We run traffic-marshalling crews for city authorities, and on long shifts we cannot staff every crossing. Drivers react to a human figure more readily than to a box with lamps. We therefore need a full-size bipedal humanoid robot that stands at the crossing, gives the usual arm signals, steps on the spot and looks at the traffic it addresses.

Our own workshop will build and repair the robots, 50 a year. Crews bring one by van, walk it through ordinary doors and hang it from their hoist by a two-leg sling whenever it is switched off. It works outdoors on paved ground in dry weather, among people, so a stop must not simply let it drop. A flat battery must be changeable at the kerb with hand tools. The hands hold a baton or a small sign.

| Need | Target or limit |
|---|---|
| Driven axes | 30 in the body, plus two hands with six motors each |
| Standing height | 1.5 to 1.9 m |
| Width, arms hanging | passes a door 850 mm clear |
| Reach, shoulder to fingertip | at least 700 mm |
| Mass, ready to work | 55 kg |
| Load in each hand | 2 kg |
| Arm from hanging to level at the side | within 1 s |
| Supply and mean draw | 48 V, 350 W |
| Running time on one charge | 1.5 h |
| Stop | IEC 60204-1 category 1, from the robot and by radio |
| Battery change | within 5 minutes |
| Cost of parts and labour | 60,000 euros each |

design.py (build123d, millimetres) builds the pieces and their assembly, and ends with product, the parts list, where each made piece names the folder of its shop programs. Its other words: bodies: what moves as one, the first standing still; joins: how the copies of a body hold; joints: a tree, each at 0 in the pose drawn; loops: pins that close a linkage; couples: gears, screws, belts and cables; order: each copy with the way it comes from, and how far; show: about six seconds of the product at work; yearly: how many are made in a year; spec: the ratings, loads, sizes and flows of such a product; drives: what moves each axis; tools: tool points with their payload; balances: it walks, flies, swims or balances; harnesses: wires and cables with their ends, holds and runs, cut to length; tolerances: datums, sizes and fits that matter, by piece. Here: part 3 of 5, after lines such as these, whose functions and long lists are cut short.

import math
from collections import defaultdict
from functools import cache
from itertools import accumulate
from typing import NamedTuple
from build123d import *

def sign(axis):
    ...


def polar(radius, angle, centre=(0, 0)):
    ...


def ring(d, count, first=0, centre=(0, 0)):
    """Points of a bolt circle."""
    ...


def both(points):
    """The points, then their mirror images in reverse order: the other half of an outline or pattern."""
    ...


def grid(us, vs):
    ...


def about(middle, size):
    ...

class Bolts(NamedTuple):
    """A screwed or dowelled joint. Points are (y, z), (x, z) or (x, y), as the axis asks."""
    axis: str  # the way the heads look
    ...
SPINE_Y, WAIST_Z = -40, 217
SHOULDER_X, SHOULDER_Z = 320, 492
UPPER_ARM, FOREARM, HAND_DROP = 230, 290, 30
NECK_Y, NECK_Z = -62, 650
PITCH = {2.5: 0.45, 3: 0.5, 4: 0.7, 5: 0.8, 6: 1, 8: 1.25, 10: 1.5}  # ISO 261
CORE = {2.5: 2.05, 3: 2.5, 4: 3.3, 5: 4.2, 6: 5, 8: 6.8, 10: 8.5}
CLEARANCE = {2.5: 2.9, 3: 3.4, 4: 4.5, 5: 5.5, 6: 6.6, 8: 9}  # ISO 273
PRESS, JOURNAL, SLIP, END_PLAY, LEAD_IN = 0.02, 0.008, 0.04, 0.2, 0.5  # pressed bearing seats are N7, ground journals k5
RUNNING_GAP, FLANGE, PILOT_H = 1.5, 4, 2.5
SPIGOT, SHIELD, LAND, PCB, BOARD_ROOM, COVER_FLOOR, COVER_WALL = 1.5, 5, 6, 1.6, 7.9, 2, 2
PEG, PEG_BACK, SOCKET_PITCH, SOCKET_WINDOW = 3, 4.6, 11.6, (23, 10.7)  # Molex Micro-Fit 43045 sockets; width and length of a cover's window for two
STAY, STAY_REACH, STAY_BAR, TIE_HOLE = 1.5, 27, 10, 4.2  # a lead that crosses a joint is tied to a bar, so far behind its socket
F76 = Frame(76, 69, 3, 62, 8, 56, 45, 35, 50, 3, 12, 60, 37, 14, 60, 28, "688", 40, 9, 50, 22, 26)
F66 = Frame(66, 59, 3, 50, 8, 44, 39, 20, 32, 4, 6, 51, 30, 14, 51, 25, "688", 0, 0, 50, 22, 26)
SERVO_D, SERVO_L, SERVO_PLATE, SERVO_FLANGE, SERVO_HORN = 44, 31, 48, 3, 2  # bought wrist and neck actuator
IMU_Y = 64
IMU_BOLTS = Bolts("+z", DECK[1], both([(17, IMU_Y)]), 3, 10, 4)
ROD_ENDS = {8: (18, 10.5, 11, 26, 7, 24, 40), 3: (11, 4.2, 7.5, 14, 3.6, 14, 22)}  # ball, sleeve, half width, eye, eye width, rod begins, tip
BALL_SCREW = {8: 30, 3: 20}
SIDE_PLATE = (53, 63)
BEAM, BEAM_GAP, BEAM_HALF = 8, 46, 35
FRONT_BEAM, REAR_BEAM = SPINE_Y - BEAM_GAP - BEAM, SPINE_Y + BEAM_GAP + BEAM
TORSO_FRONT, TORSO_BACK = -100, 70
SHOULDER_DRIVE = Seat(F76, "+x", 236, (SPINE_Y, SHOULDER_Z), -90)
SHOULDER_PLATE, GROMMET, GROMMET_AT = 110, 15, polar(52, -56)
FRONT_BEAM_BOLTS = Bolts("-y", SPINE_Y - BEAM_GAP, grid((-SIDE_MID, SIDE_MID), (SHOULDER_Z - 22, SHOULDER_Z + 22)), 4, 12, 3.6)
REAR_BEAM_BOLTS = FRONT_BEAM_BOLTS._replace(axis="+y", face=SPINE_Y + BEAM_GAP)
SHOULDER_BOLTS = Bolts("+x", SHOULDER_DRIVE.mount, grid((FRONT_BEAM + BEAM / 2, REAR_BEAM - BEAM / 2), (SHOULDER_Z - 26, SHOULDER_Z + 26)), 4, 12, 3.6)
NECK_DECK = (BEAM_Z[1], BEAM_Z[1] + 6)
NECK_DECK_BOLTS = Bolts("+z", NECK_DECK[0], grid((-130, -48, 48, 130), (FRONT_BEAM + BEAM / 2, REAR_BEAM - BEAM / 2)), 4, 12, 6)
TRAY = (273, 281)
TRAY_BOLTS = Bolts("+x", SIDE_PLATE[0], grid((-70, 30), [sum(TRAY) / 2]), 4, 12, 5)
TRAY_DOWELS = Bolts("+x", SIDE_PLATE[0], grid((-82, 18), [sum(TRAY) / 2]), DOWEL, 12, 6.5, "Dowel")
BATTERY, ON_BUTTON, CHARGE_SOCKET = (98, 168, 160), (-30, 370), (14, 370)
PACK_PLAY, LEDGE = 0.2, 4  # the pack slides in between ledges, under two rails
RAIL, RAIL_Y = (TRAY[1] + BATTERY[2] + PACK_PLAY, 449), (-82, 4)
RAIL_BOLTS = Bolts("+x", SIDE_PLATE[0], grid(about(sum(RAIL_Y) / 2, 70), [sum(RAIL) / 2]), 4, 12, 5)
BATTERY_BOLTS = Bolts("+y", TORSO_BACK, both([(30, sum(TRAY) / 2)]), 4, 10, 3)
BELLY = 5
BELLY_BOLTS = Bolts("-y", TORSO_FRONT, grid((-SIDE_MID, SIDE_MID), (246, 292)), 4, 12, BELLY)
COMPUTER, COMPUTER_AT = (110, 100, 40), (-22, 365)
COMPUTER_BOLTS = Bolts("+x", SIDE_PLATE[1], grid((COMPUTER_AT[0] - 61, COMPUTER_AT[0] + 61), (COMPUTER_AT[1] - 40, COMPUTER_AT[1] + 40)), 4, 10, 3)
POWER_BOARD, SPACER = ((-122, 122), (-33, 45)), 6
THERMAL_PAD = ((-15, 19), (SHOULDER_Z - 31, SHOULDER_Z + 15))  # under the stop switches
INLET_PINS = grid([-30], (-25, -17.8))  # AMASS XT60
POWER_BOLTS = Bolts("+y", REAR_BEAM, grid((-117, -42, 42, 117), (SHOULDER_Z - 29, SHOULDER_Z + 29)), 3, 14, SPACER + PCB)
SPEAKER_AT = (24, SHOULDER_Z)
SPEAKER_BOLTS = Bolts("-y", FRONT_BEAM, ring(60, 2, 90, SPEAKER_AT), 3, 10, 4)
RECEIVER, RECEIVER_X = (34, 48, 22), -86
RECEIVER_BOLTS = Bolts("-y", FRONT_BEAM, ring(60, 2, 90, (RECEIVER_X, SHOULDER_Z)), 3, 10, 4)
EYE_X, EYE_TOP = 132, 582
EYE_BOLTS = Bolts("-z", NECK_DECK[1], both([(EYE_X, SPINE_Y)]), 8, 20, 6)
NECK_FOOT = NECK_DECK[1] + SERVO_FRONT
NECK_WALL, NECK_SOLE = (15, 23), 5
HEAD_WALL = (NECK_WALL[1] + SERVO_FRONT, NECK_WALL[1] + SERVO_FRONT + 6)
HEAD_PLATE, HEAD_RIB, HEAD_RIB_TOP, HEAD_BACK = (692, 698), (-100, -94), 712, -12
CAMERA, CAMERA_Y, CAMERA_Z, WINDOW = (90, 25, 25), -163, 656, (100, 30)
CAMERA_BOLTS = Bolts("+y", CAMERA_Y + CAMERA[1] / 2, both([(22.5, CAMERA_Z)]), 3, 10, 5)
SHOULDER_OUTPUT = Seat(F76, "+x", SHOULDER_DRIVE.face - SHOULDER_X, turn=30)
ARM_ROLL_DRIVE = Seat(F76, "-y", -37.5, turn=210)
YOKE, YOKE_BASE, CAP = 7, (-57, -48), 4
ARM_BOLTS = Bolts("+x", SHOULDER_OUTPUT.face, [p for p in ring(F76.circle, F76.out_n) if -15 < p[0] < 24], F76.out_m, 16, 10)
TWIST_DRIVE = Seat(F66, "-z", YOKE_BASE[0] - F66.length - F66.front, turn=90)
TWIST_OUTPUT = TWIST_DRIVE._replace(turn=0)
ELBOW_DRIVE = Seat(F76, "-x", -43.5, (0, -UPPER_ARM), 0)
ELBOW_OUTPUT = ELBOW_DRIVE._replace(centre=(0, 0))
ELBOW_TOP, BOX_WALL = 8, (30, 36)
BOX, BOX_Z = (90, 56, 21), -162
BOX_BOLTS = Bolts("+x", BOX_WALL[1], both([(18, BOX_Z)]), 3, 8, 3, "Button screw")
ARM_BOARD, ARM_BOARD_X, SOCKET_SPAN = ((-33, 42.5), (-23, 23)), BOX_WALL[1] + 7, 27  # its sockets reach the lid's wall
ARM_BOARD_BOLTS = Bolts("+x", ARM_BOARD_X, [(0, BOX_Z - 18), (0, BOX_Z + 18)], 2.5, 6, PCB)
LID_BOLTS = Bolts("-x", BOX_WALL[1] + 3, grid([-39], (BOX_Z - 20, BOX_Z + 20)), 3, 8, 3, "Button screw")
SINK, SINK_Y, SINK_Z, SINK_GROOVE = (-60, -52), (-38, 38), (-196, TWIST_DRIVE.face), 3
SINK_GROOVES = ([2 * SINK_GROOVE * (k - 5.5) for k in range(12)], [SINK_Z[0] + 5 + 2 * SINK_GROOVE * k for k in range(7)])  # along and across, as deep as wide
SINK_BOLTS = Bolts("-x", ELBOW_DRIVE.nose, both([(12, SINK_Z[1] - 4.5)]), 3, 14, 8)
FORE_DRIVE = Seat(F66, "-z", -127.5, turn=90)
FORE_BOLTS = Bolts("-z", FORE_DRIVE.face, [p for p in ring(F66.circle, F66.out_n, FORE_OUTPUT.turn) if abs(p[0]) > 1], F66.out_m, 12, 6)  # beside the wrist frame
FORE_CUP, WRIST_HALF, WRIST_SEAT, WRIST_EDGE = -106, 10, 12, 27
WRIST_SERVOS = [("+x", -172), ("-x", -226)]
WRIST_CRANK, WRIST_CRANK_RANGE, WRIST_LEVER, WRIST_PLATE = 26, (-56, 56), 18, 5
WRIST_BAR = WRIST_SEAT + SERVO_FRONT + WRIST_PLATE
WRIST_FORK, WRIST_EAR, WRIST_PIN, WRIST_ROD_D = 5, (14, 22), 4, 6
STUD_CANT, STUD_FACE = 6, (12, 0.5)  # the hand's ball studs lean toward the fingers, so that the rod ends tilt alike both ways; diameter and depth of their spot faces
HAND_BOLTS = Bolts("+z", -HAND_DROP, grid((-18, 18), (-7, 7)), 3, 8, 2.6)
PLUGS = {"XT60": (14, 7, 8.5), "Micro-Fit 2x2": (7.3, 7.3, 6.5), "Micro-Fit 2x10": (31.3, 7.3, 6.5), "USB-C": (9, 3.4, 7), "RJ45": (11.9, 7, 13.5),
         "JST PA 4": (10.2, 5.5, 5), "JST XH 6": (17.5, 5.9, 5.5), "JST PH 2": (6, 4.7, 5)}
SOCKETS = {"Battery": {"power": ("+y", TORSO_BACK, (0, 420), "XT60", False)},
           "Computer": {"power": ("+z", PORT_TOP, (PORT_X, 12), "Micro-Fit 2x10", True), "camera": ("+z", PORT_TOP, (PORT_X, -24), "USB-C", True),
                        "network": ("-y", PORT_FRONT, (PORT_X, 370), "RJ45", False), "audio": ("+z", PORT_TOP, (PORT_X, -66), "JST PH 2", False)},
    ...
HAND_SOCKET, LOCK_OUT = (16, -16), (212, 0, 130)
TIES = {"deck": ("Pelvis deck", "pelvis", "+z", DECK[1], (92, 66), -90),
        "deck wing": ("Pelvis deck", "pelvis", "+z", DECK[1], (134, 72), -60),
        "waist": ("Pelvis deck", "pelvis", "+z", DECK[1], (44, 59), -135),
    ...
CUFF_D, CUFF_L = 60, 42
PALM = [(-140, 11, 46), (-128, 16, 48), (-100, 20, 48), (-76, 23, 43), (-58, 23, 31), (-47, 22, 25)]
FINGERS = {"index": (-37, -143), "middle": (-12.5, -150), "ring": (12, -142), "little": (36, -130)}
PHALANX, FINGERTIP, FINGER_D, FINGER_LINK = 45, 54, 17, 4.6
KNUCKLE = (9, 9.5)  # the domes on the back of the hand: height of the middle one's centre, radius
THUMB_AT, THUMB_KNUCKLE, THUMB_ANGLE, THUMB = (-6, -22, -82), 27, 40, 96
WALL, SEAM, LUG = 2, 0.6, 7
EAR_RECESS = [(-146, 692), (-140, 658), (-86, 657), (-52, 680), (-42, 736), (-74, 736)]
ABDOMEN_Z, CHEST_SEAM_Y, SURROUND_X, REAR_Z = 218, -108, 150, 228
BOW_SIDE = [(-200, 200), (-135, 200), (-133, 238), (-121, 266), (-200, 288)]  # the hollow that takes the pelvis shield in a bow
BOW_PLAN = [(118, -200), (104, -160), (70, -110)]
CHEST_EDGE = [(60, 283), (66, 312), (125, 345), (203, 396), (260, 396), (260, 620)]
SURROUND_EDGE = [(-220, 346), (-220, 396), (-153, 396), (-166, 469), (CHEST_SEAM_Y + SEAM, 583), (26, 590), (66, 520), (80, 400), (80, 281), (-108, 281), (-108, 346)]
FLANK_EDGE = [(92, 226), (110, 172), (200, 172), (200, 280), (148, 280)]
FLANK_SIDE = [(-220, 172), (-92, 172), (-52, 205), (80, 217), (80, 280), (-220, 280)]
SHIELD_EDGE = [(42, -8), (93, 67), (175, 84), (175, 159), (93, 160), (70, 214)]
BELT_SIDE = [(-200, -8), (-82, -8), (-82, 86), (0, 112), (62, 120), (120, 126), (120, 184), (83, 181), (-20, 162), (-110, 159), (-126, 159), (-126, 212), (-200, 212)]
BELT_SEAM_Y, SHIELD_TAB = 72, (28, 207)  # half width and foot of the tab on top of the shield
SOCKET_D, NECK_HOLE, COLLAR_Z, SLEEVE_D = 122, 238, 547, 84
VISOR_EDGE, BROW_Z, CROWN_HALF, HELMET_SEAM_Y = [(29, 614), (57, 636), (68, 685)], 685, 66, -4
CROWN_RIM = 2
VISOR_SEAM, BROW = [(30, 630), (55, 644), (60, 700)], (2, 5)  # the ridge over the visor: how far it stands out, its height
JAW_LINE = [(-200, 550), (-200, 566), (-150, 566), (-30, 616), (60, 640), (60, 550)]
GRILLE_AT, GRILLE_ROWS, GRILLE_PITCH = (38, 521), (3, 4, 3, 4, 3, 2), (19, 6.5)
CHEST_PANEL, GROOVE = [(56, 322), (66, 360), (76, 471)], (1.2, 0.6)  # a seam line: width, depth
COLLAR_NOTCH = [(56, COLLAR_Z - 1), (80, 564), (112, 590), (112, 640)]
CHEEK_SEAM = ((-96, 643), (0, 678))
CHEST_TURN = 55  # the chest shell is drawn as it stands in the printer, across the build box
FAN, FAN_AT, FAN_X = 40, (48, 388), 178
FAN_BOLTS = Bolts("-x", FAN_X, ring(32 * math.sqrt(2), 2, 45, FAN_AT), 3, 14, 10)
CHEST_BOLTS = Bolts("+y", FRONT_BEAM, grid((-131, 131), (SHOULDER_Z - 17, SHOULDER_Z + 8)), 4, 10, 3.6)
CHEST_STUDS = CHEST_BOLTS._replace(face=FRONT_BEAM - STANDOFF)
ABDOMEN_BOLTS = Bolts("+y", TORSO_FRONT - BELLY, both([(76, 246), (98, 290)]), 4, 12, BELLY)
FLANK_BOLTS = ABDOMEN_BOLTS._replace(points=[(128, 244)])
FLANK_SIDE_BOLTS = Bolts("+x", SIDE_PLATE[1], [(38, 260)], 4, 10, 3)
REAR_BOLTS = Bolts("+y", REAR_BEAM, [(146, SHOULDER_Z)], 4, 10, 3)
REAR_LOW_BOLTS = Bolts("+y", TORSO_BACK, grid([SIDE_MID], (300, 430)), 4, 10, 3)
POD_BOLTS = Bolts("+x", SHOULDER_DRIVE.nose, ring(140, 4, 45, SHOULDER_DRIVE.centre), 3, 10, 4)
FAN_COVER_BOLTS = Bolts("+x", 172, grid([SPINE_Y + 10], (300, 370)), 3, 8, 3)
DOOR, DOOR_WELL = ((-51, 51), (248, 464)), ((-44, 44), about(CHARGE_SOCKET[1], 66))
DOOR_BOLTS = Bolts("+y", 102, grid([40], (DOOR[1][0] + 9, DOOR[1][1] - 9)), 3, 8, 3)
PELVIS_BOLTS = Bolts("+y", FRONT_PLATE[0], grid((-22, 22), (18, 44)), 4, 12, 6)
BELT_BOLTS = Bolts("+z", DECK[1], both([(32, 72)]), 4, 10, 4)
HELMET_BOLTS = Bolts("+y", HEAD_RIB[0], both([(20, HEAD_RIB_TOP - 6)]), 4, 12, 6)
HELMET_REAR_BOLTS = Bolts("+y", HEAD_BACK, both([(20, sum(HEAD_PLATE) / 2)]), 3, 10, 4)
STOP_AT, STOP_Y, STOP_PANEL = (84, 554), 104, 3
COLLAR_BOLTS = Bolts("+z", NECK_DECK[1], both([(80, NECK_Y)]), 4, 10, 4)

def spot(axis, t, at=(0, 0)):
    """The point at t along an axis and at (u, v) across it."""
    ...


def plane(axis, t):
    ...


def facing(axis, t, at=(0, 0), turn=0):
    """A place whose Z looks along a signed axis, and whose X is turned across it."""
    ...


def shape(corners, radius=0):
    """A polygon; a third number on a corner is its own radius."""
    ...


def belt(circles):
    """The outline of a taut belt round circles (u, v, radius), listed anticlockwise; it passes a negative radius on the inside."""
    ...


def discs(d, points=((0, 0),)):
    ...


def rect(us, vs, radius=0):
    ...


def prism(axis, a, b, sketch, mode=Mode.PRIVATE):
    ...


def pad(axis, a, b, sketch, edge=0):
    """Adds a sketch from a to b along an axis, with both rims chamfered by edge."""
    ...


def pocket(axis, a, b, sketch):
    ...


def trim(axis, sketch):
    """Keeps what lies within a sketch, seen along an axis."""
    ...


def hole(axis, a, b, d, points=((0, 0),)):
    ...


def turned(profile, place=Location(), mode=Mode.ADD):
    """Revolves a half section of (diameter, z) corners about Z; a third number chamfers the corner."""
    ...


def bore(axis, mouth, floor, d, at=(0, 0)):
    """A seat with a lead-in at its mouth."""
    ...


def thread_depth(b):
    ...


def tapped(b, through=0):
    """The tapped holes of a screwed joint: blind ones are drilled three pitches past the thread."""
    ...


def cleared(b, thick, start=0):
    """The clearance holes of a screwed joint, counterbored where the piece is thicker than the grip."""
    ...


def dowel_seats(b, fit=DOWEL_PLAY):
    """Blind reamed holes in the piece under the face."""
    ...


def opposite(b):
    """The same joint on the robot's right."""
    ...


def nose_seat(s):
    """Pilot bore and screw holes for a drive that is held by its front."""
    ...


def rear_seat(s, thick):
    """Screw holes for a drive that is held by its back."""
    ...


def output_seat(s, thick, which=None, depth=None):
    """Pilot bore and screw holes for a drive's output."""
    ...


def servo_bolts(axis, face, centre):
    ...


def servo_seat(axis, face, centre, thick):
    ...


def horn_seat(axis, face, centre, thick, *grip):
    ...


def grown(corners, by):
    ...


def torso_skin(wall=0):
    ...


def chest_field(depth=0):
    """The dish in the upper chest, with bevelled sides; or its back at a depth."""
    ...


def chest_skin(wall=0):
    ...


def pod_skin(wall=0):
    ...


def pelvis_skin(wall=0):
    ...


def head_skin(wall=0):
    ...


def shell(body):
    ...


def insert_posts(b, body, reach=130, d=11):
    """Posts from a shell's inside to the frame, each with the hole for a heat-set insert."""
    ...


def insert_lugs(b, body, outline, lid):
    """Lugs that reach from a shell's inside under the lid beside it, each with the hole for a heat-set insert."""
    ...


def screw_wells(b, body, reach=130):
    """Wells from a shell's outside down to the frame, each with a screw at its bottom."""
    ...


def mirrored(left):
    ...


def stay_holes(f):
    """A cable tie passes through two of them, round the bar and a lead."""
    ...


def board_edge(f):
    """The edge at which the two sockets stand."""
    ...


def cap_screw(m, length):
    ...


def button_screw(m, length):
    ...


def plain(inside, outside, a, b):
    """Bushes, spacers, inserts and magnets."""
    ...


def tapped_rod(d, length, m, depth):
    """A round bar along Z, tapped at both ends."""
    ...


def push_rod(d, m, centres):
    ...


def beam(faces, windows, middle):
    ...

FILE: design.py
def make_front_beam():
    with BuildPart() as part:
        beam((FRONT_BEAM, FRONT_BEAM + BEAM), ((68, 120), (142, 208)), [(-48, 48)])
        cleared(FRONT_BEAM_BOLTS, BEAM)
        cleared(CHEST_BOLTS, BEAM)
        tapped(SPEAKER_BOLTS, BEAM)
        tapped(RECEIVER_BOLTS, BEAM)
    return part.part


def make_rear_beam():
    with BuildPart() as part:
        beam((REAR_BEAM - BEAM, REAR_BEAM), ((68, 138), (154, 208)), [(-48, -22), (22, 48)])  # solid behind the thermal pad
        cleared(REAR_BEAM_BOLTS, BEAM)
        for b in (POWER_BOLTS, REAR_BOLTS, opposite(REAR_BOLTS)):
            tapped(b, BEAM)
    return part.part


def make_shoulder_plate():
    """About the shoulder pitch axis."""
    s, thick = SHOULDER_DRIVE, F76.nose_h
    with BuildPart() as part:
        pad("x", s.mount, s.nose, rect(about(0, SHOULDER_PLATE), about(0, SHOULDER_PLATE), 6))
        bore("x", s.mount, s.nose, GROMMET, GROMMET_AT)
        bore("x", s.mount, s.nose, GROMMET, (-GROMMET_AT[0], GROMMET_AT[1]))
        nose_seat(s._replace(centre=(0, 0)))
        cleared(SHOULDER_BOLTS._replace(points=[(y - SPINE_Y, z - SHOULDER_Z) for y, z in SHOULDER_BOLTS.points]), thick)
        tapped(POD_BOLTS._replace(points=[(y - SPINE_Y, z - SHOULDER_Z) for y, z in POD_BOLTS.points]), thick)
    return part.part


def make_neck_deck():
    thick = NECK_DECK[1] - NECK_DECK[0]
    with BuildPart() as part:
        pad("z", *NECK_DECK, rect((-140, 140), (FRONT_BEAM, REAR_BEAM), 8))
        for side in (-1, 1):
            pocket("z", *NECK_DECK, shape([(side * x, y) for x, y in ((6, 2), (6, -30), (50, -30), (50, -52), (90, -52), (90, -84), (118, -84), (118, 2))], 8.5))
        pocket("z", *NECK_DECK, rect((-46, -27), about(NECK_Y, 32), 7))  # cable way to the head
        servo_seat("+z", NECK_DECK[1], (0, NECK_Y), thick)
        cleared(NECK_DECK_BOLTS, thick)
        cleared(EYE_BOLTS, thick)
        tapped(COLLAR_BOLTS, thick)
    return part.part


def make_eye_post():
    return tapped_rod(16, EYE_TOP - NECK_DECK[1], EYE_BOLTS.m, EYE_BOLTS.length - EYE_BOLTS.grip)


def make_battery_tray():
    with BuildPart() as part:
        pad("z", TRAY[0], TRAY[1] + LEDGE, rect((-SIDE_PLATE[0], SIDE_PLATE[0]), (TORSO_FRONT + 4, TORSO_BACK), 1))
        pocket("z", TRAY[1], TRAY[1] + LEDGE, rect(about(0, BATTERY[0] + 2 * PACK_PLAY), (TORSO_FRONT, TORSO_BACK)))
        for span in ((-88, -23), (-15, 54)):
            pocket("z", *TRAY, rect((-39, 39), span, 9))
        for b in (TRAY_BOLTS, opposite(TRAY_BOLTS), BATTERY_BOLTS):
            tapped(b)
        for b in (TRAY_DOWELS, opposite(TRAY_DOWELS)):
            dowel_seats(b)
    return part.part


def make_battery_rail():
    """Holds a top edge of the pack down and in."""
    wall, reach = SIDE_PLATE[0], 14
    with BuildPart() as part:
        pad("z", *RAIL, rect((wall - reach, wall), RAIL_Y))
        pad("z", RAIL[0] - 3 * LEDGE, RAIL[0], rect((BATTERY[0] / 2 + PACK_PLAY, wall), RAIL_Y))
        tapped(RAIL_BOLTS)
    return part.part


def make_belly_plate():
    faces = (TORSO_FRONT - BELLY, TORSO_FRONT)
    with BuildPart() as part:
        pad("y", *faces, shape(both([(138, 234), (138, 256), (106, 302)]), 6))
        pocket("y", *faces, rect((-42, 42), (246, 288), 8))
        for b in (BELLY_BOLTS, ABDOMEN_BOLTS, FLANK_BOLTS, opposite(FLANK_BOLTS)):
            cleared(b, BELLY)
    return part.part


def make_neck_bracket():
    half, foot = 26, NECK_SOLE
    with BuildPart() as part:
        pad("y", *about(NECK_Y, 2 * half), shape([(-16, NECK_FOOT), (NECK_WALL[1], NECK_FOOT), (NECK_WALL[1], NECK_Z + half), (NECK_WALL[0], NECK_Z + half),
                                                 (NECK_WALL[0], NECK_FOOT + foot, 5.1), (-16, NECK_FOOT + foot)]))
        trim("x", shape([(NECK_Y + y, *rest) for y, *rest in both([(16, NECK_FOOT - 1), (16, NECK_Z - 42, 12), (half, NECK_Z - half, 6), (half, NECK_Z + half, 5)])]))
        servo_seat("+x", NECK_WALL[1], (NECK_Y, NECK_Z), NECK_WALL[1] - NECK_WALL[0])
        horn_seat("+z", NECK_FOOT, (0, NECK_Y), foot, foot)
        tie_holes("Neck bracket", NECK_WALL[1] - NECK_WALL[0])
    return part.part


def make_head_bracket():
    under, top = HEAD_PLATE
    camera = (CAMERA_BOLTS.face, CAMERA_BOLTS.face + CAMERA_BOLTS.grip)
    with BuildPart() as part:
        pad("z", under, top, rect((-HEAD_WALL[1], HEAD_WALL[1]), (camera[0], HEAD_BACK), 6))
        pad("z", top, HEAD_RIB_TOP, rect((-28, 28), HEAD_RIB, 1))
        pad("x", *HEAD_WALL, belt([(NECK_Y, NECK_Z, 15), (NECK_Y + 25, under + 2, 1), (NECK_Y - 25, under + 2, 1)]))
        for x, z in CAMERA_BOLTS.points:  # two legs hold the camera in the visor's window
            pad("z", z - 5, under, rect(about(x, 10), camera, 1))
        pocket("z", under, top, rect((-22, 16), (-92, -32), 8))
        pocket("z", under, top, rect((-24, 24), (-140, -108), 8))
        horn_seat("+x", HEAD_WALL[0], (NECK_Y, NECK_Z), HEAD_WALL[1] - HEAD_WALL[0])
        cleared(CAMERA_BOLTS, CAMERA_BOLTS.grip)
        cleared(HELMET_BOLTS, HELMET_BOLTS.grip)
        tapped(HELMET_REAR_BOLTS)
    return part.part


# ================================================================ Arms
def make_shoulder_bracket():
    s, base, r = ARM_ROLL_DRIVE, SHOULDER_OUTPUT.face, F76.d / 2 + 1
    front = s.face - YOKE
    with BuildPart() as part:
        pad("z", -r, r, shape([(base, r), (base, front, 3), (-54, front), (-44, s.nose, 6.5), (r, s.nose), (r, s.mount), (base + 10, s.mount, 6.5), (base + 10, r)]))
        trim("y", belt([(0, 0, r), (-100, r - 1, 1), (-100, 1 - r, 1)]))
        trim("x", belt([(0, 0, r), (-60, r - 1, 1), (-60, 1 - r, 1)]))
        for z in (-15, 15):
            pocket("y", front, front + 2, rect((base + 6, -57), about(z, 3.2), 1.6))
        nose_seat(s)
        bore("x", base, base + ARM_BOLTS.grip, F76.pilot)
        cleared(ARM_BOLTS, ARM_BOLTS.grip)
    return part.part


def make_shoulder_yoke():
    face, (under, top), r = ARM_ROLL_DRIVE.face, YOKE_BASE, F66.d / 2 + 1
    bar, ties = board_edge(F66) + STAY_REACH, [(x, y) for y, x in stay_holes(F66)]
    with BuildPart() as part:
        pad("x", -37, 37, shape([(face - YOKE, 37), (face - YOKE, under, 3), (bar + STAY_BAR, under), (bar + STAY_BAR, top), (face, top, 6.5), (face, 37)]))
        trim("y", belt([(0, 0, 37), (-r - 7, -22, -7), (1 - r, under - 5, 1), (r - 1, under - 5, 1), (r + 7, -22, -7)]))
        pocket("z", under, top, rect((-40, 40), (0, 80)) - belt([(0, 0, r), (ties[-1][0], bar, STAY_BAR / 2), (ties[0][0], bar, STAY_BAR / 2)]))
        hole("z", under, top, 36)
        pocket("z", under, top, rect(about(0, F66.notch), (board_edge(F66) - 6, bar - STAY_BAR / 2), 3.2))  # for the latches of the drive's plugs
        hole("z", under, top, TIE_HOLE, ties)
        output_seat(ARM_ROLL_DRIVE, YOKE)
        rear_seat(TWIST_DRIVE, top - under)
    return part.part


def make_shoulder_cap():
    with BuildPart() as part:
        turned([(10.5, 0), (F76.pilot + 4 * PRESS, 0, LEAD_IN), (F76.pilot + 4 * PRESS, CAP, 0.3), (10.5, CAP)])
    return part.part


def make_elbow_bracket():
    s, top, r = ELBOW_DRIVE, TWIST_DRIVE.face, F76.d / 2 + 1
    under = top - ELBOW_TOP
    with BuildPart() as part:
        pad("y", -r, r, shape([(s.nose, top), (s.nose, -UPPER_ARM - r), (s.mount, -UPPER_ARM - r), (s.mount, under, 6.5), (BOX_WALL[0], under, 6.5),
                               (BOX_WALL[0], BOX_Z - 5), (BOX_WALL[1], BOX_Z - 5), (BOX_WALL[1], top)]))
        trim("x", belt([(*s.centre, r), (42, top - 34, -10), (31, top + 5, 1), (-31, top + 5, 1), (-42, top - 34, -10)]))
        nose_seat(s)
        output_seat(TWIST_OUTPUT, ELBOW_TOP)
        tapped(BOX_BOLTS, BOX_WALL[1] - BOX_WALL[0])
        tapped(SINK_BOLTS)
    return part.part


def make_arm_heat_sink():
    with BuildPart() as part:
        pad("x", *SINK, rect(SINK_Y, SINK_Z, 3))
        pad("x", SINK[1], SINK_BOLTS.face, rect((-17, 17), (SINK_Z[1] - 12, SINK_Z[1]), 3))
        with BuildSketch(plane("x", SINK[0])):
            with Locations(grid(SINK_GROOVES[0], [sum(SINK_Z) / 2])):
                Rectangle(SINK_GROOVE, 70)
            with Locations(grid([0], SINK_GROOVES[1])):
                Rectangle(80, SINK_GROOVE)
        extrude(amount=SINK_GROOVE, mode=Mode.SUBTRACT)
        pocket("x", SINK[0], SINK[0] + SINK_GROOVE, rect((-21, 21), (SINK_Z[1] - 10, SINK_Z[1])))
        cleared(SINK_BOLTS, SINK_BOLTS.face - SINK[0])
    return part.part


def box_outline(inset=0):
    return rect(about(0, BOX[0] - 2 * inset), about(BOX_Z, BOX[1] - 2 * inset), 4 - inset)


def make_arm_box_base():
    bar, half = ARM_BOARD[0][1] + STAY_REACH, BOX[1] / 2 - 2
    with BuildPart() as part:
        pad("x", BOX_WALL[1], LID_BOLTS.face, box_outline())
        pad("x", BOX_WALL[1], LID_BOLTS.face, rect((0, bar + STAY_BAR / 2), about(BOX_Z, 2 * half), 4))  # a tongue that the leads are tied to
        pad("x", LID_BOLTS.face, ARM_BOARD_X, rect(about(bar, STAY_BAR), about(BOX_Z, 2 * half), 4))
        hole("x", BOX_WALL[1], ARM_BOARD_X, TIE_HOLE, [(bar, BOX_Z + (k - 1.5) * SOCKET_SPAN / 2) for k in range(4)])
        pad("x", LID_BOLTS.face, ARM_BOARD_X, discs(6, ARM_BOARD_BOLTS.points))
        tapped(ARM_BOARD_BOLTS, ARM_BOARD_X - BOX_WALL[1])
        for b in (BOX_BOLTS, LID_BOLTS):
            cleared(b, b.grip)
    return part.part


def make_arm_box_lid():
    rim, top, board = LID_BOLTS.face, BOX_WALL[1] + BOX[2], ARM_BOARD_X + PCB
    with BuildPart() as part:
        pad("x", rim, top, box_outline(), 0.6)
        pocket("x", rim, top - 2, box_outline(2))
        for z, width, height in ((BOX_Z, 13.6, 7.6), *((z, 8.6, 10.2) for z in about(BOX_Z, SOCKET_SPAN))):  # a window for each plug
            pocket("y", 0, BOX[0], rect((board - 0.4, board + height), about(z, width), 0.6))
        pad("x", rim, top - 1, discs(9, LID_BOLTS.points))
        hole("x", rim, rim + 7, LID_BOLTS.m + 1, LID_BOLTS.points)
    return part.part


def make_arm_board():
    with BuildPart() as part:
        pad("z", 0, PCB, rect(*ARM_BOARD, 2))
        hole("z", 0, PCB, 2.7, [(y, z - BOX_Z) for y, z in ARM_BOARD_BOLTS.points])
        hole("z", 0, PCB, PEG, grid([ARM_BOARD[0][1] - PEG_BACK], about(0, SOCKET_SPAN)))
    return part.part


def make_forearm_bracket():
    inside, end, r = ELBOW_DRIVE.face, FORE_DRIVE.nose, F66.d / 2 + 4
    with BuildPart() as part:
        pad("y", -r, r, shape([(inside - YOKE, 32), (inside - YOKE, end, 10), (r, end), (r, FORE_CUP), (inside, FORE_CUP, 6.5), (inside, 32)]))
        trim("x", belt([(0, 0, 31), (20 - r, FORE_CUP + 10, 20), (1 - r, end - 5, 1), (r - 1, end - 5, 1), (r - 20, FORE_CUP + 10, 20)]))
        trim("z", belt([(0, 0, r), (-70, r - 1, 1), (-70, 1 - r, 1)]))
        hole("z", FORE_DRIVE.mount, FORE_CUP, F66.d + 1)
        pocket("x", inside - YOKE, inside - 4, shape(both([(28, -96), (24, -38)]), 7))
        nose_seat(FORE_DRIVE)
        output_seat(ELBOW_OUTPUT, YOKE)
        tie_holes("Forearm bracket")
    return part.part

def make_wrist_frame():
    face, flange = FORE_DRIVE.face, FORE_BOLTS.grip
    with BuildPart() as part:
        pad("z", face - flange, face, rect((-24, 24), (-WRIST_EDGE, WRIST_EDGE), 13))
        pad("x", -WRIST_HALF, WRIST_HALF, belt([(WRIST_EDGE - 1, face - 4, 1), (1 - WRIST_EDGE, face - 4, 1), (5 - WRIST_EDGE, 41 - FOREARM, 5), (-12.5, 18 - FOREARM, -6.5),
                                                (0, -FOREARM, 6), (12.5, 18 - FOREARM, -6.5), (WRIST_EDGE - 5, 41 - FOREARM, 5)]))
        pocket("y", -30, 30, rect((-WRIST_FORK, WRIST_FORK), (-FOREARM - 20, 24 - FOREARM), 3.2))
        hole("x", -WRIST_HALF, WRIST_HALF, WRIST_PIN - PRESS, [(0, -FOREARM)])
        bore("z", face, face - PILOT_H - 1, F66.pilot)
        cleared(FORE_BOLTS, flange)
        for axis, z in WRIST_SERVOS:
            b = servo_bolts(axis, sign(axis) * WRIST_SEAT, (0, z))
            pad("x", 0, b.face, discs(2 * b.m, b.points))  # they keep the actuator's back clear of the other's rod
            bore("x", sign(axis) * WRIST_HALF, -sign(axis) * WRIST_HALF, SERVO_D, (0, z))
            tapped(b)
        tie_holes("Wrist frame")
    return part.part


def make_wrist_cross():
    half, reach = WRIST_FORK - 0.2, WRIST_EAR[0] - 0.2
    with BuildPart() as part:
        pad("x", -half, half, rect((-reach, reach), (-4.5, 4.5), 1))
        hole("x", -half, half, WRIST_PIN + 0.05)
        for side in (-1, 1):
            hole("y", side * 4.5, side * reach, WRIST_PIN + 0.05)
    return part.part


def make_wrist_crank():
    with BuildPart() as part:
        pad("z", 0, WRIST_PLATE, belt([(0, 0, 14), (WRIST_CRANK, 0, 4.5)]))
        horn_seat("+z", 0, (0, 0), WRIST_PLATE)
        hole("z", 0, WRIST_PLATE, 3, [(WRIST_CRANK, 0)])
    return part.part


def make_long_wrist_rod():
    return push_rod(WRIST_ROD_D, 3, FOREARM + WRIST_SERVOS[0][1])


def make_short_wrist_rod():
    return push_rod(WRIST_ROD_D, 3, FOREARM + WRIST_SERVOS[1][1])


def stud_seat(way):
    """The seat of a rod's ball at one end of the hand yoke's bar. Z runs along the stud, and the ball lies level with the wrist's axes."""
    return Pos(way * (WRIST_BAR - STUD_FACE[1]), WRIST_LEVER, polar(ROD_ENDS[3][2], STUD_CANT)[1]) * Rot(Y=way * (90 + STUD_CANT))


def stud_bolt():
    return ball_bolt(3, "+z", 0, (0, 0))


def make_hand_yoke(studs=(-1, 1)):
    base, cuff, (x, y) = 6 - HAND_DROP, (0, 0, CUFF_D / 2), (WRIST_BAR - 0.5, WRIST_EAR[1] - 0.5)
    m, thread = stud_bolt().m, thread_depth(stud_bolt())
    drilled = thread + 3 * PITCH[m]
    with BuildPart() as part:
        pad("z", -HAND_DROP, base, belt([cuff, (x, y, 1), cuff, (-x, y, 1)]))
        for side in (-1, 1):  # for the hand's plug
            pocket("z", -HAND_DROP, base, rect(about(side * (HAND_SOCKET[0] + 7.5), 30), (-CUFF_D, HAND_SOCKET[1] + 4.5), 5.2))
        pad("y", -WRIST_EAR[1], -WRIST_EAR[0], rect((-6.5, 6.5), (base, 4.5)))
        pad("y", *WRIST_EAR, rect((-WRIST_BAR, WRIST_BAR), (base, 4)))
        hole("y", -WRIST_EAR[1], WRIST_EAR[1], WRIST_PIN - PRESS)
        for way in studs:
            turned([(0, 2), (STUD_FACE[0], 2), (STUD_FACE[0], 0), (m, 0), (m, -thread), (CORE[m], -thread), (CORE[m], -drilled), (0, -drilled)], stud_seat(way), Mode.SUBTRACT)
        cleared(HAND_BOLTS, base + HAND_DROP)
        tie_holes("Hand yoke", WRIST_EAR[1] - WRIST_EAR[0])
    return part.part


def ball_bolt(m, axis, face, at):
    return Bolts(axis, face, [at], m, BALL_SCREW[m], 2 * ROD_ENDS[m][2], "Button screw")


def tie_bolt(axis, face, at):
    return Bolts(axis, face, [at], 3, 6, 2, "Button screw")


def tie_holes(piece, through=0):
    for name, (owner, _, axis, face, at, _) in TIES.items():
        if owner == piece:
            b = tie_bolt(axis, face, at)
            if name != "waist":  # that one is on the right only
                tapped(b, through)
            if piece in ("Pelvis deck", "Hand yoke"):
                tapped(opposite(b), through)
            elif piece in ("Forearm bracket", "Wrist frame"):  # it is turned over for the right arm
                tapped(tie_bolt("+y", -face, at))


def oval_loft(rows, fullness=0.95):
    """A body through rounded sections (z, half thickness, half width, and a shift toward the back of the hand)."""
    sections = []
    for z, a, b, *shift in rows:
        sections += (Pos(sum(shift), 0, z) * rect((-a, a), (-b, b), fullness * min(a, b))).faces()
    loft(sections)


@cache
def make_palm_left():
    x, y, z = THUMB_AT
    with BuildPart() as part:
        oval_loft(PALM, 0.9)
        pad("z", PALM[-1][0], -CUFF_L, discs(43))
        for across, knuckle in FINGERS.values():
            with Locations((KNUCKLE[0] + (knuckle - FINGERS["middle"][1]) / 5, across, knuckle + 2 * KNUCKLE[1])):
                Sphere(KNUCKLE[1])
            pocket("y", *about(across, FINGER_D + 2), rect((-40, 40), (-170, knuckle + 10.5)))
            pad("y", across - 3.8, across + 0.8, belt([(0, knuckle, 8.5), (0, knuckle + 16, 8)]))
            pad("y", *about(across, FINGER_D - 2), discs(3, [(0, knuckle)]))
            pad("y", across, across + 3.6, discs(2, [(FINGER_LINK, knuckle - FINGER_LINK)]))
        pocket("z", *about(z, 31), shape([(x + 15, y + 15, 15), (-60, y + 15), (-60, -70), (x + 15, -70)]))
        pad("z", *about(z, 32), discs(5, [(x, y)]))
    return part.part


def make_palm_right():
    return mirrored(make_palm_left())


def make_hand_cuff():
    with BuildPart() as part:
        turned([(0, 0), (CUFF_D, 0, 1), (CUFF_D, 6 - CUFF_L, 1.5), (CUFF_D - 8, 6 - CUFF_L), (CUFF_D - 8, -CUFF_L, 1), (0, -CUFF_L)])
        hole("z", -7, 0, HAND_BOLTS.m, HAND_BOLTS.points)
        for x, y in both([HAND_SOCKET]):  # JST PA 4, for a left and a right arm
            w, h, depth = PLUGS["JST PA 4"]
            pocket("z", -depth, 0, rect(about(x, w), about(y, h)))
    return part.part


def make_finger_base():
    r = FINGER_D / 2
    with BuildPart() as part:
        pad("y", -r, r, belt([(0, 0, 9), (0, -PHALANX, 8)]))
        fillet(part.faces().filter_by(Axis.Y).edges(), 4)
        pocket("y", -4, 4, shape([(-12, 12), (-12, -60), (12, -60), (12, -33), (6.5, -33), (6.5, -14), (12, -10), (12, 12)]))
        hole("y", -r, r, 3.1)
        pad("y", -5, 5, discs(3, [(0, -PHALANX)]))
    return part.part


def make_fingertip():
    with BuildPart() as part:
        oval_loft([(-9, 8, 8.2), (-24, 7.8, 8.2, -0.5), (-40, 6.8, 7.6, -2), (-49, 5, 6, -3.2), (-FINGERTIP, 1.8, 2.4, -4)])
        pad("y", -3.8, 0.8, belt([(0, 0, 8.4), (0, -12, 5)]))
        pad("y", 0, 3.6, discs(2, [(-FINGER_LINK, -FINGER_LINK)]))
        hole("y", -5, 5, 3.1)
    return part.part


def make_finger_link():
    ends = [(FINGER_LINK, -FINGER_LINK), (-FINGER_LINK, -PHALANX - FINGER_LINK)]
    with BuildPart() as part:
        pad("y", 1.2, 3.2, belt([(*p, 1.8) for p in ends]))
        hole("y", 0, 4, 2.1, ends)
    return part.part


def make_thumb_base():
    with BuildPart() as part:
        pad("z", -15, 15, discs(27), 3)
        hole("z", -15, 15, 3, ring(27.5, 16))  # the folds of its gaiter
        pad("x", -3.8, 3.8, belt([(0, 0, 10), (-THUMB_KNUCKLE, 0, 9)]))
        pad("x", -9, 9, discs(4, [(-THUMB_KNUCKLE, 0)]))
        hole("z", -15, 15, 5.1)
    return part.part


def make_thumb():
    with BuildPart() as part:
        oval_loft([(8, 9, 6), (-6, 12, 12.5), (-28, 11.5, 13), (-52, 9, 9.5), (-74, 9, 10), (6 - THUMB, 6.5, 7.5), (-THUMB, 2.5, 3)])
        pocket("x", -4, 4, rect((-20, 20), (-12, 20)))
        hole("x", -20, 20, 4.1)
    return part.part


# ================================================================ Bought electrics
def sockets(piece):
    for axis, face, at, plug, upright in SOCKETS[piece].values():
        w, h, depth = PLUGS[plug]
        pocket(axis, face, face - sign(axis) * depth, rect(about(at[0], h if upright else w), about(at[1], w if upright else h)))


def make_battery():
    b = BATTERY_BOLTS
    with BuildPart() as part:
        pad("y", TORSO_BACK - BATTERY[1], TORSO_BACK, rect(about(0, BATTERY[0]), (TRAY[1], TRAY[1] + BATTERY[2]), 5))
        pad("y", b.face, b.face + b.grip, rect((-40, 40), (TRAY[0] - 2, TRAY[1] + 20), 3))
        pad("z", 308, 324, rect((-44, 44), (b.face - 5, b.face + 26), 5))  # handle
        pocket("z", 308, 324, rect((-38, 38), (b.face, b.face + 20)))
        pad("y", b.face, b.face + 5, discs(16, [ON_BUTTON]))
        pad("y", b.face, b.face + 16, discs(16, [CHARGE_SOCKET]))  # GX16 charging socket
        hole("y", b.face + 6, b.face + 16, 13, [CHARGE_SOCKET])
        cleared(b, b.grip)
        sockets("Battery")
    return part.part


def computer():
    (y, z), b = COMPUTER_AT, COMPUTER_BOLTS
    with BuildPart() as part:
        pad("x", b.face, b.face + b.grip, rect(about(y, COMPUTER[0] + 24), about(z, COMPUTER[1]), 4))
        pad("x", b.face, b.face + COMPUTER[2], rect(about(y, COMPUTER[0]), about(z, COMPUTER[1]), 4))
        with BuildSketch(plane("x", b.face + COMPUTER[2])):
            with Locations((y, z)), GridLocations(0, 9, 1, 10):
                Rectangle(COMPUTER[0], 5)
        extrude(amount=-9, mode=Mode.SUBTRACT)
        cleared(b, b.grip)
        sockets("Computer")
    return part.part


def make_motion_computer():
    return computer()


def make_perception_computer():
    return mirrored(computer())


def make_inertial_sensor():
    b = IMU_BOLTS
    with BuildPart() as part:
        pad("z", b.face, b.face + b.grip, rect((-22, 22), about(IMU_Y, 24), 3))
        pad("z", b.face, b.face + 14, rect((-12, 12), about(IMU_Y, 24), 2))
        cleared(b, b.grip)
        sockets("Inertial sensor")
    return part.part


def make_depth_camera():
    b, (front, back) = CAMERA_BOLTS, about(CAMERA_Y, CAMERA[1])
    with BuildPart() as part:
        pad("y", front, back, rect(about(0, CAMERA[0]), about(CAMERA_Z, CAMERA[2]), 12))
        hole("y", front, front + 1, 9, grid((-32, -15, 4, 32), [CAMERA_Z]))
        hole("y", b.face - 6, b.face, b.m, b.points)
        sockets("Depth camera")
    return part.part


def make_stop_receiver():
    b = RECEIVER_BOLTS
    with BuildPart() as part:
        pad("y", b.face - b.grip, b.face, belt([(*p, 5) for p in b.points]))
        pad("y", b.face - RECEIVER[2], b.face, rect(about(RECEIVER_X, RECEIVER[0]), about(SHOULDER_Z, RECEIVER[1]), 3))
        cleared(b, b.grip)
        sockets("Stop receiver")
    return part.part


def make_speaker():
    b = SPEAKER_BOLTS
    with BuildPart() as part:
        pad("y", b.face - b.grip, b.face, belt([(*p, 5) for p in b.points]))
        pad("y", b.face - 36, b.face, discs(48, [SPEAKER_AT]))
        turned([(0, 0), (42, 0), (14, -6), (0, -4)], facing("-y", b.face - 36, SPEAKER_AT), Mode.SUBTRACT)
        cleared(b, b.grip)
        sockets("Speaker")
    return part.part


def make_fan():
    with BuildPart() as part:
        pad("z", 0, FAN_BOLTS.grip, rect(about(0, FAN), about(0, FAN), 3))
        with BuildSketch():
            Circle(FAN / 2 - 1.5)
            Circle(9, mode=Mode.SUBTRACT)
            with PolarLocations(13, 7):
                Rectangle(14, 4, 25, mode=Mode.SUBTRACT)
        extrude(amount=FAN_BOLTS.grip, mode=Mode.SUBTRACT)
        hole("z", 0, FAN_BOLTS.grip, CLEARANCE[3], grid((-16, 16), (-16, 16)))
    return part.part


def make_stop_button():
    with BuildPart() as part:
        turned([(0, -30), (21, -30), (21, -12), (22, -12), (22, 0), (29, 0), (29, 5), (20, 6), (20, 12), (38, 12), (38, 20, 3), (0, 22)])
    return part.part


def make_thermal_pad():
    """As it lies, squeezed, between the power board and the rear beam."""
    with BuildPart() as part:
        pad("y", REAR_BEAM, REAR_BEAM + SPACER, rect(*THERMAL_PAD))
    return part.part


def make_power_board():
    with BuildPart() as part:
        pad("z", 0, PCB, rect(*POWER_BOARD, 2))
        hole("z", 0, PCB, 3.2, [(x, z - SHOULDER_Z) for x, z in POWER_BOLTS.points])
        hole("z", 0, PCB, 4.5, INLET_PINS)
    return part.part


# ================================================================ Shells
def surround_zone(by=0):
    corner = prism("y", -300, CHEST_SEAM_Y - 10, shape(grown([*CHEST_EDGE[2:4], (CHEST_EDGE[3][0], 400), (CHEST_EDGE[2][0], 400)], SEAM - by)))
    return prism("x", SURROUND_X - by, 300, shape(grown(SURROUND_EDGE, by))) - (corner & prism("y", -300, SURROUND_EDGE[2][0] - 1 - by, rect((0, 300), (300, 420))))


def neck_opening():
    hole("z", COLLAR_Z, 700, NECK_HOLE, [(0, NECK_Y)])


def chest_room():
    """The room that the chest shell may fill; the skin closes it in front."""
    with BuildPart() as room:
        pad("y", -300, CHEST_SEAM_Y, shape(both(CHEST_EDGE), 8))
        add([surround_zone(SEAM), mirrored(surround_zone(SEAM))], mode=Mode.SUBTRACT)
        pocket("y", -300, CHEST_SEAM_Y, shape(both(COLLAR_NOTCH), 10))
        add(chest_skin(WALL), mode=Mode.SUBTRACT)
        with BuildSketch(mode=Mode.PRIVATE) as grille:
            for row, count in enumerate(GRILLE_ROWS):
                with Locations((GRILLE_AT[0], GRILLE_AT[1] + (2.5 - row) * GRILLE_PITCH[1])), GridLocations(GRILLE_PITCH[0], 0, count, 1):
                    SlotOverall(12, 2)
        pocket("y", -300, -140, grille.sketch)  # open before the speaker, and blind on the right
        add(mirrored(prism("y", -300, -140, grille.sketch)) & chest_field(GROOVE[1]), mode=Mode.SUBTRACT)
        seam = shape(both(CHEST_PANEL), 12) - shape(grown(both(CHEST_PANEL), -GROOVE[0]), 12 - GROOVE[0])
        add(prism("y", -300, -140, seam) - torso_skin(GROOVE[1]), mode=Mode.SUBTRACT)
        pocket("y", -300, -140, rect((-14, 14), about(CHEST_PANEL[-1][1] - GROOVE[0] / 2, 3), 1))  # the notch in the panel's top edge
        insert_posts(CHEST_STUDS, torso_skin, 40)
    return room.part


def make_chest_shell():
    with BuildPart() as part:
        with Locations(Rot(Z=CHEST_TURN)):
            add(chest_skin())
            add(chest_room(), mode=Mode.INTERSECT)
    return part.part


@cache
def abdomen_skin(wall=0):
    return torso_skin(wall) - (prism("x", -200, 200, shape(grown(BOW_SIDE, wall), 3 + wall)) & prism("z", 100, 400, shape(grown(both(BOW_PLAN), wall), 3 + wall)))


def make_abdomen_panel():
    with BuildPart() as part:
        shell(abdomen_skin)
        x, z = SURROUND_X - SEAM, SURROUND_EDGE[0][1] - SEAM
        prism("y", -300, CHEST_SEAM_Y - SEAM, shape(both([(200, ABDOMEN_Z), (200, z), (x, z), (x, 400)])), Mode.INTERSECT)
        pocket("y", -300, 0, shape(grown(both(CHEST_EDGE), SEAM), 8))
        for side in (1, -1):
            pocket("y", -300, 0, shape([(side * x, z) for x, z in grown(FLANK_EDGE, SEAM)], 8))
        insert_posts(ABDOMEN_BOLTS, abdomen_skin)
    return part.part


def make_flank_panel_left():
    with BuildPart() as part:
        shell(torso_skin)
        trim("y", shape(FLANK_EDGE, 8))
        trim("x", shape(FLANK_SIDE, 6))
        insert_posts(FLANK_BOLTS, torso_skin)
        screw_wells(FLANK_SIDE_BOLTS, torso_skin)
    return part.part


def make_flank_panel_right():
    return mirrored(make_flank_panel_left())


@cache
def shoulder_shell():
    with BuildPart() as part:
        shell(torso_skin)
        add(surround_zone(), mode=Mode.INTERSECT)
        add(pod_skin() - torso_skin(WALL / 2))
        add(pod_skin(WALL), mode=Mode.SUBTRACT)
        hole("x", 220, 260, SOCKET_D, [SHOULDER_DRIVE.centre])
        screw_wells(POD_BOLTS, pod_skin, 20)
        insert_posts(FAN_BOLTS, torso_skin, 30, 8)
        with BuildSketch(plane("x", FAN_X)):  # fan outlet
            with Locations(FAN_AT):
                Circle(18)
                Circle(7, mode=Mode.SUBTRACT)
                for angle in (0, 60, 120):
                    Rectangle(40, 2.5, angle, mode=Mode.SUBTRACT)
        extrude(amount=30, mode=Mode.SUBTRACT)
    return part.part


@cache
def make_shoulder_surround_left():
    behind = rect((SPINE_Y, 200), (200, 700))  # a seam, so that the halves come off with the arm in place
    with BuildPart() as part:
        add(shoulder_shell())
        pocket("x", 0, 300, behind)
        for y, z in FAN_COVER_BOLTS.points:
            insert_lugs(FAN_COVER_BOLTS, torso_skin, rect((SPINE_Y - 10, y + 7), about(z, 14), 2), behind)
    return part.part


def make_shoulder_surround_right():
    return mirrored(make_shoulder_surround_left())


@cache
def make_fan_cover_left():
    with BuildPart() as part:
        add(shoulder_shell())
        pocket("x", 0, 300, rect((-300, SPINE_Y + SEAM), (200, 700)))
        screw_wells(FAN_COVER_BOLTS, torso_skin)
    return part.part


def make_fan_cover_right():
    return mirrored(make_fan_cover_left())


@cache
def rear_cover():
    with BuildPart() as part:
        shell(torso_skin)
        back = FLANK_SIDE[3][0] + SEAM
        edge = [(back, REAR_Z), (200, REAR_Z), (200, 620), (CHEST_SEAM_Y + SEAM, 620), (CHEST_SEAM_Y + SEAM, 560), (40, 420), (back, 380)]
        prism("x", SEAM / 2, 300, shape(edge), Mode.INTERSECT)
        add(surround_zone(SEAM), mode=Mode.SUBTRACT)
        neck_opening()
        hole("z", EYE_TOP, 620, 44, [(EYE_X, SPINE_Y)])
        doorway = rect(*((a - SEAM, b + SEAM) for a, b in DOOR), 6)
        pocket("y", 0, 200, doorway)
        for (x, _), z in zip(DOOR_BOLTS.points, DOOR[1]):
            insert_lugs(DOOR_BOLTS, torso_skin, rect(about(x, 14), about(z, 32), 2), doorway)
        screw_wells(REAR_BOLTS, torso_skin)
        screw_wells(REAR_LOW_BOLTS, torso_skin)
        with BuildSketch(plane("y", 130)):  # air inlet
            with Locations((96, 350)), GridLocations(0, 9, 1, 7):
                SlotOverall(44, 4)
        extrude(amount=30, mode=Mode.SUBTRACT)
    return part.part


def make_rear_cover_left():
    with BuildPart() as part:
        add(rear_cover())
        add(prism("y", 60, STOP_Y, discs(42, [STOP_AT])) - torso_skin(WALL / 2))  # a boss stands the stop button clear of the back, for a palm to hit
        hole("y", 60, STOP_Y - STOP_PANEL, 37, [STOP_AT])
        hole("y", 40, 140, 22.5, [STOP_AT])  # IEC 60947-5-1 panel hole
    return part.part


def make_rear_cover_right():
    return mirrored(rear_cover())


def make_battery_door():
    with BuildPart() as part:
        shell(torso_skin)
        prism("y", 0, 200, rect(*DOOR, 6), Mode.INTERSECT)
        for b in (DOOR_BOLTS, opposite(DOOR_BOLTS)):
            screw_wells(b, torso_skin)
        floor = TORSO_BACK + 1  # a well, wide enough for fingers round the charging plug's ring nut
        add(prism("y", floor, 200, rect(*((a - WALL, b + WALL) for a, b in DOOR_WELL), 12 + WALL)) & torso_skin(WALL / 2))
        pocket("y", floor + WALL, 200, rect(*DOOR_WELL, 12))
        hole("y", 0, 200, 18, [ON_BUTTON, CHARGE_SOCKET])
    return part.part


def make_collar():
    with BuildPart() as part:
        outside, floor = NECK_HOLE - 2 * SEAM, COLLAR_Z - 6
        turned([(SLEEVE_D - 4, floor), (outside, floor), (outside, 610), (outside - 4, 610), (outside - 4, floor + WALL),
                (SLEEVE_D, floor + WALL), (SLEEVE_D, 610), (SLEEVE_D - 4, 610)], Pos(0, NECK_Y))
        add(chest_skin(WALL + SEAM), mode=Mode.INTERSECT)
        pocket("z", floor, 610, rect((-52, 52), (-200, NECK_Y - 20), 6) - discs(SLEEVE_D + 1, [(0, NECK_Y)]))  # room for the chin
        pad("z", COLLAR_BOLTS.face, floor, discs(12, COLLAR_BOLTS.points))
        cleared(COLLAR_BOLTS, 20)
    return part.part


def make_pelvis_shell():
    with BuildPart() as part:
        shell(pelvis_skin)
        trim("x", shape(BELT_SIDE))
        pocket("y", BELT_SEAM_Y, 200, rect((-200, 200), (0, 220)))
        for side in (1, -1):  # openings for the thighs, and the shoulders of the shield
            pocket("y", -200, -60, shape([(side * x, z) for x, z in (*SHIELD_EDGE[:3], (175, -8))], 4))
            pocket("y", -200, -105, shape([(side * x, z) for x, z in (*SHIELD_EDGE[3:], (175, 214))], 3))
            pocket("y", -200, -105, rect(sorted((side * SHIELD_TAB[0], side * 175)), (SHIELD_TAB[1], 220)))
        insert_posts(PELVIS_BOLTS, pelvis_skin)
        hole("x", -200, 200, 4, [(-62, 150), (-34, 116)])
    return part.part


def make_pelvis_rear_shell():
    with BuildPart() as part:
        shell(pelvis_skin)
        trim("x", shape(BELT_SIDE))
        pocket("y", -300, BELT_SEAM_Y + SEAM, rect((-200, 200), (-20, 220)))
        for x, y in BELT_BOLTS.points:  # legs down to the deck
            foot = BELT_BOLTS.face
            leg = [(y - 6, foot), (y + 16, foot), (y + 37, foot + 54), (y + 37, foot + 80), (y + 7, foot + BELT_BOLTS.grip), (y - 6, foot + BELT_BOLTS.grip)]
            pad("x", *about(x, 12), shape(leg))
        cleared(BELT_BOLTS, BELT_BOLTS.grip)
    return part.part


def ear_recess(depth):
    """The shallow dish on the side of the helmet, or its back at a depth."""
    with BuildPart() as dish:
        for x, by in ((75 - depth, -3 + depth / 3), (90 - depth, 20 + depth / 3)):
            with BuildSketch(plane("x", x)):
                add(shape(grown(EAR_RECESS, by), 12 + by))
        loft()
        mirror(about=Plane.YZ)
    return dish.part


def crown_zone(by=0):
    return prism("x", -CROWN_HALF - by, CROWN_HALF + by, rect((-220, HELMET_SEAM_Y + by), (BROW_Z - by, 800)))


def visor_zone(by=0):
    return prism("y", -220, -120, shape(grown(both(VISOR_EDGE), by)))


@cache
def helmet():
    with BuildPart() as part:
        add(head_skin() - ear_recess(0))
        add(head_skin(WALL) - ear_recess(WALL), mode=Mode.SUBTRACT)
        pocket("x", -100, 100, shape(JAW_LINE))
    return part.part


def make_helmet_front():
    with BuildPart() as part:
        add(helmet())
        pocket("y", HELMET_SEAM_Y, 100, rect((-100, 100), (540, 800)))
        add(crown_zone(0.1), mode=Mode.SUBTRACT)
        add(visor_zone(0.1), mode=Mode.SUBTRACT)
        add(prism("x", -100, 100, belt([(*p, GROOVE[0] / 2) for p in CHEEK_SEAM])) - head_skin(GROOVE[1]), mode=Mode.SUBTRACT)
        b = HELMET_BOLTS
        foot = HEAD_PLATE[1]  # a bridge that lies on the head bracket, against its rib
        bridge = shape([(b.face - 28, foot), (b.face, foot), (b.face, HEAD_RIB_TOP), (b.face - 9, HEAD_RIB_TOP), (b.face - 9, foot + 4, 4), (b.face - 28, foot + 4)])
        add((prism("x", -100, 100, bridge) & head_skin(WALL / 2)) - ear_recess(WALL / 2))
        hole("y", b.face, b.face - 7.5, b.m + 1, b.points)
    return part.part


def make_helmet_back():
    with BuildPart() as part:
        add(helmet())
        pocket("y", -300, HELMET_SEAM_Y + SEAM, rect((-100, 100), (540, 800)))
        screw_wells(HELMET_REAR_BOLTS, head_skin)
        x, z = HELMET_REAR_BOLTS.points[0]
        add(prism("z", *about(z, 3), rect((4 - x, x - 4), (HEAD_BACK + 1, 60))) & head_skin(WALL / 2))
    return part.part


def make_crown():
    with BuildPart() as part:
        shell(head_skin)
        add(crown_zone(), mode=Mode.INTERSECT)
        ridge = prism("y", -220, -140, rect(about(0, 2 * CROWN_HALF - 6), (BROW_Z, BROW_Z + BROW[1])))
        add((Pos(0, -BROW[0], 0) * head_skin() & ridge) - head_skin(WALL / 2))
        sides = part.faces().filter_by(Plane.YZ).group_by(Axis.X)
        extrude(sides[0] + sides[-1], -CROWN_RIM)  # the glued sides cross the skin at a slant: a square rim behind them leaves no feather edge
    return part.part


def make_visor():
    with BuildPart() as part:
        shell(head_skin)
        add(visor_zone(), mode=Mode.INTERSECT)
        with BuildSketch(plane("y", -130)):  # the camera's face stands in this window
            with Locations((0, CAMERA_Z)):
                SlotOverall(*WINDOW)
        extrude(amount=80, mode=Mode.SUBTRACT)
        seam = (shape(both(VISOR_SEAM), 18) - shape(grown(both(VISOR_SEAM), -GROOVE[0]), 18 - GROOVE[0])) & rect((-80, 80), (600, CAMERA_Z + WINDOW[1] / 2))
        add(prism("y", -220, -120, seam) - head_skin(GROOVE[1]), mode=Mode.SUBTRACT)
    return part.part


# ================================================================ List of pieces
PIECES, SHAPES = {}, {}
BLACK, BRIGHT, DARK_STEEL = "#1d1e21 anodised", "aluminium", "blackened steel"
WHITE, GRAPHITE, HAND_GREY = "#f2f2f2 paint", "#1b1c1e paint", "#5d6264 plastic"
AL6061, AL7075, ALLOY_STEEL, STAINLESS = "aluminium 6061-T6", "aluminium 7075-T6", "alloy steel 42CrMo4", "stainless steel 303"


def made(material, finish, *names):
    for name in names:
        folder = name.lower().replace(" ", "_")
        PIECES[name], SHAPES[name] = {"folder": folder, "material": material, "finish": finish}, (globals()["make_" + folder],)


def bought(name, order_as, *function, **words):
    PIECES[name], SHAPES[name] = {"bought": order_as, **words}, function
    return name


def thread(m, a, b, male=False):
    return {"male": male, "d": m, "pitch": PITCH[m], "from": list(a), "to": list(b)}


def threads(axis, face, depth, m, points):
    return [thread(m, spot(axis, face, p), spot(axis, face - sign(axis) * depth, p)) for p in points]


def screw_piece(b):
    """Class 12.9, button heads 10.9. Every screw is set with medium thread lock, but for those in the inserts of plastic shells."""
    standard, function = {"Screw": ("ISO4762", cap_screw), "Button screw": ("ISO7380", button_screw)}[b.kind]
    return bought(f"{b.kind} M{b.m}x{b.length}", f"{standard} M{b.m}x{b.length}", function, b.m, b.length)


def insert_piece(m):
    return bought(f"Insert M{m}", f"INSERT M{m}x{2 * m - 2}", plain, m, m + 1, 2 - 2 * m, 0)


made(AL7075, BLACK, "Pelvis deck", "Pelvis front plate", "Roll mount", "Hip cradle", "Hip bracket", "Inner thigh plate left", "Inner thigh plate right",
     "Outer thigh plate left", "Outer thigh plate right", "Thigh spine", "Knee crank left", "Knee crank right", "Knee rod", "Shank left", "Shank right", "Ankle crank",
     "Long ankle rod", "Short ankle rod", "Toe bracket", "Heel bracket", "Waist bracket", "Waist ear", "Neck bracket", "Forearm bracket")
made(AL6061, BLACK, "Foot plate", "Side plate left", "Side plate right", "Front beam", "Rear beam", "Shoulder plate", "Neck deck", "Eye post", "Battery tray",
     "Battery rail", "Waist lid", "Belly plate", "Head bracket", "Shoulder bracket", "Shoulder yoke", "Elbow bracket", "Arm box base", "Wrist frame", "Hand yoke")
